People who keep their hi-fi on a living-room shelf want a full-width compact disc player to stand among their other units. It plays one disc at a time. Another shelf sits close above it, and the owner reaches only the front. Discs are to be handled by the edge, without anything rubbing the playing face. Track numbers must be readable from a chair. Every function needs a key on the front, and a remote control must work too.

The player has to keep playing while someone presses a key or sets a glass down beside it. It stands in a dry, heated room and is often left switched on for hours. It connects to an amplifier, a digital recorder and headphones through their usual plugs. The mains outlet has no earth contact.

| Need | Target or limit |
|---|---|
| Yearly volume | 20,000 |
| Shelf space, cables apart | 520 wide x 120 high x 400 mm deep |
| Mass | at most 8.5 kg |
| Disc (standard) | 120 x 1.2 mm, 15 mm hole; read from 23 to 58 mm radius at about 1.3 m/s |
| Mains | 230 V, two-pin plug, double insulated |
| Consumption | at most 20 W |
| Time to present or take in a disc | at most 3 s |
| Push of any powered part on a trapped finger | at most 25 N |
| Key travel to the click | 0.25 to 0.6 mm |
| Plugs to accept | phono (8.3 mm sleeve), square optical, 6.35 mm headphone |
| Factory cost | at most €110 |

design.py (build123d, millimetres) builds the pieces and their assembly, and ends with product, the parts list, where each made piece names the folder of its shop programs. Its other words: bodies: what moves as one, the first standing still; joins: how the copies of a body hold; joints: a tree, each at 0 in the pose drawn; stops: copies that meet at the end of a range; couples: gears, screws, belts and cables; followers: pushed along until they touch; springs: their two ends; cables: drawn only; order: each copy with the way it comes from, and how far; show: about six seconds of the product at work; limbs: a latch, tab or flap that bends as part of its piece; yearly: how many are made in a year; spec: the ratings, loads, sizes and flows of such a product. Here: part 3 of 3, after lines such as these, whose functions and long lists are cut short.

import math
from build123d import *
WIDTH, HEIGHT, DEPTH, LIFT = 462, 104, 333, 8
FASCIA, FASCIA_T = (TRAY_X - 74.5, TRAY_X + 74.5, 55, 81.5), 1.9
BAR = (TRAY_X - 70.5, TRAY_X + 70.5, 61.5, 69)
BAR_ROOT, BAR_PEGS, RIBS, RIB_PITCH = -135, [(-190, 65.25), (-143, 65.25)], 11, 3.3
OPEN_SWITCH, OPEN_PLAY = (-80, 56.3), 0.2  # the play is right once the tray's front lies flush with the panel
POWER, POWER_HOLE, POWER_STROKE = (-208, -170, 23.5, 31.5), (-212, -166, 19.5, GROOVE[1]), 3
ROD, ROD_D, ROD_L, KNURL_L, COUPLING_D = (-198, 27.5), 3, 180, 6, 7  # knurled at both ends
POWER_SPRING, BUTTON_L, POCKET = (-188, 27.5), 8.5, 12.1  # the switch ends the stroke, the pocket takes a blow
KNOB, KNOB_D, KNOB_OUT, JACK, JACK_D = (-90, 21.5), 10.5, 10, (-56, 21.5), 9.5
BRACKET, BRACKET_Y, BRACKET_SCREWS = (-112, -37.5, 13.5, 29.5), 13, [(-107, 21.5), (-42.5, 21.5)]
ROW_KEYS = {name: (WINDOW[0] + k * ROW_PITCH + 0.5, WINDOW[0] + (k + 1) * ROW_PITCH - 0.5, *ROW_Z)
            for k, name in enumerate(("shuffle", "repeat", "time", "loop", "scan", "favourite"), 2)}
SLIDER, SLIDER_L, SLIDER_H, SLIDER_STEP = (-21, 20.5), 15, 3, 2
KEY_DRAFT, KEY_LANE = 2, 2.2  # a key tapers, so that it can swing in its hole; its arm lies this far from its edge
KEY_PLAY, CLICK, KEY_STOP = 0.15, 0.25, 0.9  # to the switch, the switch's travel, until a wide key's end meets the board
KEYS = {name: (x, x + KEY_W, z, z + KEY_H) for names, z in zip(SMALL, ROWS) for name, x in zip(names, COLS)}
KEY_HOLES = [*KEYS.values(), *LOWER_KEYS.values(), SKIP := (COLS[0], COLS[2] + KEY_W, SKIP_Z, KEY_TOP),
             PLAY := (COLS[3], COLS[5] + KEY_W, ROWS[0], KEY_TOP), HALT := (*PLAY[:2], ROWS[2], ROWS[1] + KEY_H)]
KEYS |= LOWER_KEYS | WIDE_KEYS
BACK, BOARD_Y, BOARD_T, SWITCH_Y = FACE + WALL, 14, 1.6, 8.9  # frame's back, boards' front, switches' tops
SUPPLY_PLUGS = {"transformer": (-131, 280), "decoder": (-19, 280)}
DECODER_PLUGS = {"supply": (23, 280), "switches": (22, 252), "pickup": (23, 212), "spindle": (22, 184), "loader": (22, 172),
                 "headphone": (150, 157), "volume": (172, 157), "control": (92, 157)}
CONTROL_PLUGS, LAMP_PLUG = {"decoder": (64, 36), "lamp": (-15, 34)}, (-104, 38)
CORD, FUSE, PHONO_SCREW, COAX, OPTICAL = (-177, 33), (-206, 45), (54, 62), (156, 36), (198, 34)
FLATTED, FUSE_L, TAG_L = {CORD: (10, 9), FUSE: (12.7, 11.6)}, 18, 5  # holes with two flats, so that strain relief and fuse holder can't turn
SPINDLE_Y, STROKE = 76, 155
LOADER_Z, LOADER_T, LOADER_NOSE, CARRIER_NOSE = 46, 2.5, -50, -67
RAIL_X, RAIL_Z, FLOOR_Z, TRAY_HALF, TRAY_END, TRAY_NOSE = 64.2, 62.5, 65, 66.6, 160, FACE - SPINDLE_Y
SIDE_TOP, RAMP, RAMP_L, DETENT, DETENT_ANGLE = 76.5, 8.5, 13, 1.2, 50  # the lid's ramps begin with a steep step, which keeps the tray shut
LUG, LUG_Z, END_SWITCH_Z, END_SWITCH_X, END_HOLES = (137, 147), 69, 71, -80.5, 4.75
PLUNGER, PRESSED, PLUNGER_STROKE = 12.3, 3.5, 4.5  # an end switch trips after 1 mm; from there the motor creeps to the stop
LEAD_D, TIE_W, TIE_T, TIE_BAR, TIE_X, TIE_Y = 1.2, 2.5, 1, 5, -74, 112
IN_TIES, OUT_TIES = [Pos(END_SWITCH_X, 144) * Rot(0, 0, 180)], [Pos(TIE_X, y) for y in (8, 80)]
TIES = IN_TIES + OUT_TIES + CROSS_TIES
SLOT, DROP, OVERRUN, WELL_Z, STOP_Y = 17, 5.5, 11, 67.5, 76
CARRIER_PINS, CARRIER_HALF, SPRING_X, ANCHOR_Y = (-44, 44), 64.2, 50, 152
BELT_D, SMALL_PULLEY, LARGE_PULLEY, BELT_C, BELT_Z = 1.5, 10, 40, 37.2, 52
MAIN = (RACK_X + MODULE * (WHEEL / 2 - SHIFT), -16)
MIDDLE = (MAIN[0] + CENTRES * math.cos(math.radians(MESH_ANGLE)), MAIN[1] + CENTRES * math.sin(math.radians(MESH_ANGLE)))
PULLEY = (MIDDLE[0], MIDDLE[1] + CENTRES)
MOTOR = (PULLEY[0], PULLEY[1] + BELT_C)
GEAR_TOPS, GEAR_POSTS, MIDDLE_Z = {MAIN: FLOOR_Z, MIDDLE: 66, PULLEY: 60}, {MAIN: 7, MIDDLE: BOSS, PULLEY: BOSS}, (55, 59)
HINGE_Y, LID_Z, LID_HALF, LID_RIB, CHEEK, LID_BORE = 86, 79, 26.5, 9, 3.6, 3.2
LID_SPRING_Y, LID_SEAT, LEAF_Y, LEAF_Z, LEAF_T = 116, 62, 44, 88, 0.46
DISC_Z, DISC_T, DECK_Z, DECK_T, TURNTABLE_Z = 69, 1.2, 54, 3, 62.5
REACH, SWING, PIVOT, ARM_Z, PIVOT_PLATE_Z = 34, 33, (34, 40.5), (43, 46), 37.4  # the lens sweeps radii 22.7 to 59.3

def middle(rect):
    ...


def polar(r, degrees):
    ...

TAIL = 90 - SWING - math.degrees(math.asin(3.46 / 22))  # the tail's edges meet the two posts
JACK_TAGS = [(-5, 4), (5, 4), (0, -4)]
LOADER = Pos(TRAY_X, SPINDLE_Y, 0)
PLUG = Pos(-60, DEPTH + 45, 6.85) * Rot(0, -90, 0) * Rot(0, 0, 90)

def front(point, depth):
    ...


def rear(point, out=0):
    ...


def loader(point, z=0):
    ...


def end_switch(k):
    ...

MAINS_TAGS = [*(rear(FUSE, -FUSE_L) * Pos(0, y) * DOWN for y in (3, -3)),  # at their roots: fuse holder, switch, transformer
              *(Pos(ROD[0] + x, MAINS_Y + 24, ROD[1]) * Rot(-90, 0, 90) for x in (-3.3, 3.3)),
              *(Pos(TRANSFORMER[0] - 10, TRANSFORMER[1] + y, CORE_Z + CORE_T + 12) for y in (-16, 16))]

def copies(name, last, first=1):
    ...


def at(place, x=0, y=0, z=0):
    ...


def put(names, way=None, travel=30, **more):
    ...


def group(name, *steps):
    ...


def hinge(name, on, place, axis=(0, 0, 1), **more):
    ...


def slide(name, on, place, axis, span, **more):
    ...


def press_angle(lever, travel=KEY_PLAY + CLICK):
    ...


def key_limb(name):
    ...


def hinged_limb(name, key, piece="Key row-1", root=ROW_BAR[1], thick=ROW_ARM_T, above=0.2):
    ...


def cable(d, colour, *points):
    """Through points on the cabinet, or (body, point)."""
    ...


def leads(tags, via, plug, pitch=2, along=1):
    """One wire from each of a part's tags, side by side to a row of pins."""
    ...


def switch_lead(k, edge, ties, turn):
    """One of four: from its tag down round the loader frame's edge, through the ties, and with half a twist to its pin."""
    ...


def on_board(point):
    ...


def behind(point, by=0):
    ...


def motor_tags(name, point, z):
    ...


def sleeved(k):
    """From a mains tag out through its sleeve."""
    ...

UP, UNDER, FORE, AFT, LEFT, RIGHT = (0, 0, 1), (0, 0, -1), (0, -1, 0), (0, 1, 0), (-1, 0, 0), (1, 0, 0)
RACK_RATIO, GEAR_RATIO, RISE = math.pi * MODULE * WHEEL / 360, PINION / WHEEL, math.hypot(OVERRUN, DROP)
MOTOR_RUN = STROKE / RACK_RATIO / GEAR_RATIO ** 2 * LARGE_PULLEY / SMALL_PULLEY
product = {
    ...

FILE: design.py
    "bodies": {
        "cabinet": ["Chassis-1"],
        "power": ["Power button-1", "Push rod-1", "Rod coupling-1", "Coupling clip-1", "Mains switch plunger-1"],
        "volume": ["Volume knob-1", "Potentiometer shaft-1"],
        "mode": ["Mode slider-1", "Mode switch lever-1"],
        "loading motor": ["Loading motor shaft-1", "Motor pulley-1"],
        "pulley gear": ["Pulley gear-1"], "middle gear": ["Middle gear-1"], "main gear": ["Main gear-1"],
        "tray": ["Tray-1", "Tray front-1", "Tray fascia-1", "Open bar-1", *copies("Carrier spring", 2)],
        "carrier": ["Disc carrier-1", *copies("Carrier pin", 4)],
        "lid": ["Hold-down lid-1", "Hold-down leaf-1", "Leaf screw-1", *copies("Lid pin", 2)],
        "puck": ["Hold-down puck-1"], "disc": ["Disc-1"],
        "spindle": ["Spindle motor shaft-1", "Turntable-1"],
        "arm": ["Swing arm-1", "Laser head-1", "Radial coil-1", *copies("Head screw", 2), *copies("Pivot ball", 2)],
        "in switch": ["End switch plunger-1"], "out switch": ["End switch plunger-2"],
    },

    "joins": [
        *([pad, foot, "glue"] for pad, foot in zip(copies("Foot pad", 4), copies("Foot", 4))),
        ["Display window-1", "Front frame-1", "glue"], ["Infrared window-1", "Front frame-1", "glue"],
        ["Power button-1", "Push rod-1", "press"], ["Rod coupling-1", "Push rod-1", "press"], ["Rod coupling-1", "Mains switch plunger-1", "press"],
        ["Coupling clip-1", "Rod coupling-1", "clamp"],
        ["Volume knob-1", "Potentiometer shaft-1", "press"], ["Motor pulley-1", "Loading motor shaft-1", "press"], ["Turntable-1", "Spindle motor shaft-1", "press"],
        ["Tray front-1", "Tray-1", "snap"], ["Open bar-1", "Tray front-1", "glue"],
        ["Tray fascia-1", "Tray front-1", "glue"],  # with an elastic adhesive tape
        *([pin, "Disc carrier-1", "press"] for pin in copies("Carrier pin", 4)), *([pin, "Hold-down lid-1", "press"] for pin in copies("Lid pin", 2)),
        *([grommet, "Deck plate-1", "snap"] for grommet in copies("Deck grommet", 4)),
        ["Radial coil-1", "Swing arm-1", "glue"], ["Radial magnet-1", "Deck plate-1", "glue"], ["Strain relief-1", "Rear panel-1", "snap"],
        ["Insulating pad-1", "Heat sink-1", "glue"], *([tie, "Loader frame-1", "tie"] for tie in copies("Cable tie", len(TIES))),
        *([tape, part, "glue"] for tape in copies("Display tape", 2) for part in ("Control board-1", "Display-1")),
        *([sleeve, ("Fuse holder-1", "Mains switch-1", "Transformer-1")[k // 2], "press"] for k, sleeve in enumerate(copies("Tag sleeve", 6))),  # shrunk on
        *([part + "-1", board + " board-1", "solder"] for board, parts in (("Control", ("Display", "Mode switch")), ("Supply", ("Regulator",)),
          ("Decoder", ("Phono socket block", "Digital socket", "Optical socket"))) for part in parts),
    ],
    "joints": [
        slide("power", "cabinet", front(ROD, 0), AFT, [0, POWER_STROKE]),
        hinge("volume", "cabinet", front(KNOB, 0), AFT, range=[-195, 105]),
        slide("mode", "cabinet", front(SLIDER, BACK), RIGHT, [-SLIDER_STEP, SLIDER_STEP]),
        hinge("loading motor", "cabinet", loader(MOTOR, BELT_Z), range=[0, MOTOR_RUN]),
        hinge("pulley gear", "cabinet", loader(PULLEY, BELT_Z)), hinge("middle gear", "cabinet", loader(MIDDLE, MIDDLE_Z[1])),
        hinge("main gear", "cabinet", loader(MAIN, RAIL_Z)),
        slide("tray", "cabinet", loader((0, 0), RAIL_Z), FORE, [0, STROKE]),
        slide("carrier", "tray", loader((0, 0), WELL_Z), (0, OVERRUN / RISE, DROP / RISE), [0, RISE]),
        hinge("lid", "cabinet", loader((0, HINGE_Y), LID_Z), LEFT, range=[0, math.degrees(math.asin(RAMP / HINGE_Y))]),
        hinge("puck", "lid", loader((0, 0), LID_Z), slack=True),
        hinge("spindle", "cabinet", loader((0, 0), DISC_Z)),
        hinge("disc", "carrier", loader((0, 0), DISC_Z)),  # it lies loose in the well; in play the puck holds it on the turntable, and all three turn as one
        hinge("arm", "cabinet", loader(PIVOT, ARM_Z[1]), range=[-SWING, SWING]),
        slide("in switch", "cabinet", end_switch(0) * Pos(-2.5, PLUNGER - PRESSED, 3.2), AFT, [-PRESSED, PLUNGER_STROKE - PRESSED]),
        slide("out switch", "cabinet", end_switch(1) * Pos(-2.5, PLUNGER, 3.2), FORE, [0, PLUNGER_STROKE]),
    ],
    "stops": [
        {"joint": "tray", "at": 0, "between": ["Tray-1", "Loader frame-1"]}, {"joint": "tray", "at": STROKE, "between": ["Tray-1", "Loader frame-1"]},
        {"joint": "carrier", "at": RISE, "between": ["Carrier pin-1", "Tray-1"]},
        *({"joint": "arm", "at": s * SWING, "between": ["Swing arm-1", "Deck plate-1"]} for s in (-1, 1)),
        {"joint": "power", "at": POWER_STROKE, "between": ["Mains switch plunger-1", "Mains switch-1"]},
    ],
    "couples": [
        {"follows": "pulley gear", "drive": "loading motor", "between": ["Pulley gear-1", "Motor pulley-1"], "belt": "Belt-1", "ratio": SMALL_PULLEY / LARGE_PULLEY},
        {"follows": "middle gear", "drive": "pulley gear", "ratio": -GEAR_RATIO, "between": ["Middle gear-1", "Pulley gear-1"]},
        {"follows": "main gear", "drive": "middle gear", "ratio": -GEAR_RATIO, "between": ["Main gear-1", "Middle gear-1"]},
        {"follows": "tray", "drive": "main gear", "ratio": RACK_RATIO, "between": ["Tray-1", "Main gear-1"]},
    ],
    "followers": [
        {"joint": "carrier", "between": ["Disc carrier-1", "Loader frame-1"], "toward": 1},
        {"joint": "lid", "between": ["Hold-down lid-1", "Tray-1"], "toward": -1},
        {"joint": "in switch", "between": ["End switch plunger-1", "Tray-1"], "toward": -1},
        {"joint": "out switch", "between": ["End switch plunger-2", "Tray-1"], "toward": -1},
    ],
    "limbs": [*map(key_limb, KEYS), *map(hinged_limb, ROW_KEYS, ROW_KEYS.values()),
              {"name": "open key", "of": "Open bar-1", "box": [[BAR_ROOT, FASCIA[2], -SWITCH_Y], [BAR[1] + 1, BAR[3] + 1, 2]],
               "at": [BAR_ROOT, -0.6, middle(BAR)[1]], "axis": UP, "range": [0, press_angle(OPEN_SWITCH[0] - BAR_ROOT, OPEN_PLAY + CLICK)]}],
    "springs": [
        {"copy": "Power spring-1", "from": ["cabinet", at(front(POWER_SPRING, POCKET))], "to": ["power", at(front(POWER_SPRING, 0))]},
        {"copy": "Lid spring-1", "from": ["cabinet", at(LOADER, 0, LID_SPRING_Y, LID_SEAT)], "to": ["lid", at(LOADER, 0, LID_SPRING_Y, LID_Z - 1)]},
        *({"copy": copy, "from": ["tray", at(LOADER, x, ANCHOR_Y, WELL_Z)], "to": ["carrier", at(LOADER, x, STOP_Y, WELL_Z)]}
          for copy, x in zip(copies("Carrier spring", 2), (-SPRING_X, SPRING_X))),
    ],
    "cables": [
        cable(4, "black", at(PLUG, 0, 0, 52), (-150, DEPTH + 45, 3), (CORD[0], DEPTH + 30, 20), at(rear(CORD, 12)), at(rear(CORD, 5)), at(rear(CORD, -9))),
        cable(3, "brown", at(rear(CORD, -9)), (-184, 310, 35), (-199, 301, 40), *sleeved(0)[::-1]),
        cable(3, "brown", *sleeved(1), (-213, 301, 48), (-221, 299, 46), (-221, 240, 35), (-208, 238, 28), *sleeved(2)[::-1]),
        cable(3, "brown", *sleeved(3), (-193, 239, 34), (-192, 240, 55), (-192, 244, 76), (-192, 249, 85), *sleeved(4)[::-1]),
        cable(3, "blue", at(rear(CORD, -9)), (-182, 308, 44), (-190, 300, 72), (-192, 292, 85), *sleeved(5)[::-1]),
        *leads([at(place, 20, 0, TAG_L) for place in MAINS_TAGS[4:]], [(-146, 275, 74)], on_board(SUPPLY_PLUGS["transformer"]), 3.96),
        cable(3, "grey", on_board(SUPPLY_PLUGS["decoder"]), (-17, 280, 44), (2, 280, 52), (21, 280, 44), on_board(DECODER_PLUGS["supply"])),
        *leads(motor_tags("loading", MOTOR, LOADER_Z), [(-11, 161, 21), (0, 161, 25), (10, 165, 36)], on_board(DECODER_PLUGS["loader"])),
        *leads(motor_tags("spindle", (0, 0), DECK_Z), [(-120, 82, 29), (-54, 140, 26), (-42, 184, 26), (-8, 192, 28), (10, 186, 38)], on_board(DECODER_PLUGS["spindle"])),
        *(switch_lead(k, Pos(END_SWITCH_X, TRAY_END) * Rot(0, 0, 180), IN_TIES, Pos(TIE_X + 8, TIE_Y + 8) * Rot(0, 0, -135)) for k in (0, 1)),
        *(switch_lead(k, Pos(-84.5, -36), OUT_TIES, Pos(TIE_X + 8, TIE_Y - 8) * Rot(0, 0, -45)) for k in (2, 3)),
        cable(3.5, "orange", *(("arm", at(loader(PIVOT, ARM_Z[1]), *p)) for p in ((7 - REACH, 0, 5), (-22, 7, 3), (-19, 5, -9))), (-116, 128, 28), (-102, 160, 28), (-70, 194, 30),
              (6, 212, 30), (14, 212, 29), at(Pos(on_board(DECODER_PLUGS["pickup"])), z=1.2)),
        *(cable(0.8, "red", *(("arm", at(loader(PIVOT, ARM_Z[1] + 1.5), *p)) for p in (polar(9, s * (TAIL - 4)), (0, s * 5), (-12, s * 2), (7 - REACH, s))))
          for s in (-1, 1)),  # the radial coil joins the flexible circuit at the head
        cable(4, "grey", behind(CONTROL_PLUGS["decoder"]), behind(CONTROL_PLUGS["decoder"], 20), (84, 120, 44), (92, 154, 42), on_board(DECODER_PLUGS["control"])),
        cable(2.5, "grey", behind(CONTROL_PLUGS["lamp"]), behind(CONTROL_PLUGS["lamp"], 12), (-60, 30, 38), behind(LAMP_PLUG, 12), behind(LAMP_PLUG)),
        # the potentiometer's tags point up, so each track starts at the right one: ground, wiper, signal; clockwise is louder
        *leads([at(front(KNOB, BRACKET_Y), x, 10.5, z) for z in (-6.25, -9.75) for x in (4, 0, -4)], [(-84, 38, 32), (-56, 44, 32), (-20, 58, 28), (60, 90, 28), (165, 138, 32)],
               on_board(DECODER_PLUGS["volume"]), along=0),
        *leads([at(front(JACK, BRACKET_Y), x, y, -28) for x, y in JACK_TAGS], [(-48, 52, 27), (-10, 72, 25), (60, 104, 25), (144, 142, 32)],
               on_board(DECODER_PLUGS["headphone"]), along=0),
    ],
    "order": [
        group("arm", put("Swing arm"), put("Radial coil", UP), put("Laser head", UP), put(copies("Head screw", 2), UNDER)),
        group("deck", put("Deck plate"), put("Spindle motor, Spindle motor shaft", UNDER), put(copies("Spindle motor screw", 2), UP), put("Turntable", UP),
              put("Radial magnet", UNDER), put("Pivot ball-2", UNDER), put("@arm", UNDER, 40), put("Pivot ball-1", UNDER), put("Pivot plate", UNDER),
              put(copies("Pivot washer", 2), UNDER), put("Pivot stop", UNDER), put(copies("Pivot screw", 2), UNDER),
              put("Deck grommet-1, Deck grommet-2", LEFT), put("Deck grommet-3, Deck grommet-4", RIGHT)),
        group("tray", put("Tray"), put("Disc carrier", UP), put(copies("Carrier pin", 2), LEFT), put(copies("Carrier pin", 4, 3), RIGHT), put(copies("Carrier spring", 2), UP)),
        group("lid", put("Hold-down lid"), put("Hold-down puck", UP), put("Hold-down leaf", UP), put("Leaf screw", UP)),
        group("loader", put("Loader frame"), put("Loading motor, Loading motor shaft", UNDER), put(copies("Loading motor screw", 2), UP), put("Motor pulley", UP),
              put("Pulley gear", UP), put("Belt", in_place="wound"),
              put("Middle gear", UP), put("Main gear", UP), put(copies("Gear screw", 3), UP),
              put("@deck", UP, 60), put(copies("Deck screw", 4), UP), put("@tray", UP), put(copies("Keeper screw", 6), UP),
              put("End switch-1, End switch plunger-1", UP), put("End switch-2, End switch plunger-2", UP), put(copies("End switch screw", 4), UP),
              put(copies("Cable tie", len(TIES)), in_place="tied"),  # round the switches' leads, with the tray run out
              put("Disc", UP),  # the user lays it in the open tray
              put("Lid spring", UP), put("@lid", UP), put("Lid pin-1", LEFT, 13), put("Lid pin-2", RIGHT, 13)),
        group("supply", put("Supply board"), put("Regulator", UP)),
        group("decoder", put("Decoder board"), put("Phono socket block, Digital socket, Optical socket", UP)),
        group("rear", put("Rear panel"), put("Heat sink", FORE), put(copies("Sink screw", 4), AFT), put("Insulating pad", FORE),
              put("Fuse holder", AFT, 40), put("Fuse holder nut", FORE), put("Strain relief", AFT), put(copies("Tag sleeve", 2), FORE)),
        group("mains switch", put("Mains switch, Mains switch plunger"), put(copies("Tag sleeve", 4, 3), AFT)),
        group("control", put("Control board"), put(copies("Display tape", 2), FORE), put("Display", FORE), put("Mode switch, Mode switch lever", FORE)),
        group("headphone", put("Headphone bracket"), put("Potentiometer, Potentiometer shaft", AFT), put("Headphone socket", AFT),
              put("Potentiometer nut, Headphone socket nut", FORE)),
        group("front", put("Front frame"), put("Key block, Key row, Mode slider, Power light guide", AFT, 45), put("Key light guide", AFT, 45),
              put("@control", AFT, 45), put("Lamp board", AFT, 45), put(copies("Front board screw", 12), AFT), put("@headphone", AFT, 50),
              put(copies("Bracket screw", 2), AFT, 35), put("Display window, Infrared window", FORE), put("Front panel", FORE, 50)),
        group("tray front", put("Tray front"), put("Open bar", FORE), put("Tray fascia", FORE)),
        group("coupling", put("Rod coupling"), put("Coupling clip", AFT)),
        put("Chassis"), put("Transformer", UP, 90), put(copies("Transformer screw", 4), UP, 80), put(copies("Tag sleeve", 6, 5), UP), put("@mains switch", UP, 80),
        put(copies("Mains switch screw", 2), UP, 90), put("@coupling", FORE), put("Push rod", FORE, 185),
        put("@supply", UP, 80), put("@decoder", UP, 80), put(copies("Board screw", 12), UP, 80), put("@rear", AFT, 40), put(copies("Rear screw", 3), AFT),
        put("Socket screw", AFT), put("Regulator screw", FORE), put("Mains plug", UP), put("@loader", UP, 80),
        put("@front", FORE, 50), put(copies("Top screw", 3), UP), put(copies("Panel screw", 3), UNDER),
        put("Power spring", FORE), put("Power button", FORE), put("Volume knob", FORE), put("@tray front", FORE),
        put(copies("Loader screw", 6), UP, 70),  # with the shut tray's front flush with the panel
        put("Bottom plate", UNDER), put(copies("Bottom screw", 9), UNDER), put(copies("Foot", 4), UNDER), put(copies("Foot screw", 4), UNDER),
        put(copies("Foot pad", 4), UNDER), put("Top cover", UP, 110), put(copies("Side screw", 2), LEFT), put(copies("Side screw", 4, 3), RIGHT),
        put(copies("Cover screw", 2), AFT),
    ],
    "spec": {"size": [WIDTH, None, HEIGHT], "volts": 230, "watts": 15,
             "work": [{"drive": "loading motor", "by": "motor", "out": "tray", "travel": STROKE, "newtons": 7, "rated": 5.8}]},  # behind its series resistor
    "show": [
        {"move": {"power": POWER_STROKE}, "seconds": 0.3}, {"light": True, "move": {"power": 2}, "seconds": 0.3},
        {"move": {"loading motor": MOTOR_RUN}, "seconds": 1.6}, {"move": {"loading motor": 0}, "seconds": 1.6},
        {"move": {"play key": press_angle((PLAY[3] - PLAY[2]) / 2 + KEY_LANE, KEY_PLAY), "arm": SWING}, "seconds": 0.4},
        {"move": {"play key": 0, "spindle": -2880, "disc": -2880, "puck": -2880, "arm": -SWING}, "seconds": 2, "steady": True},
    ],
}
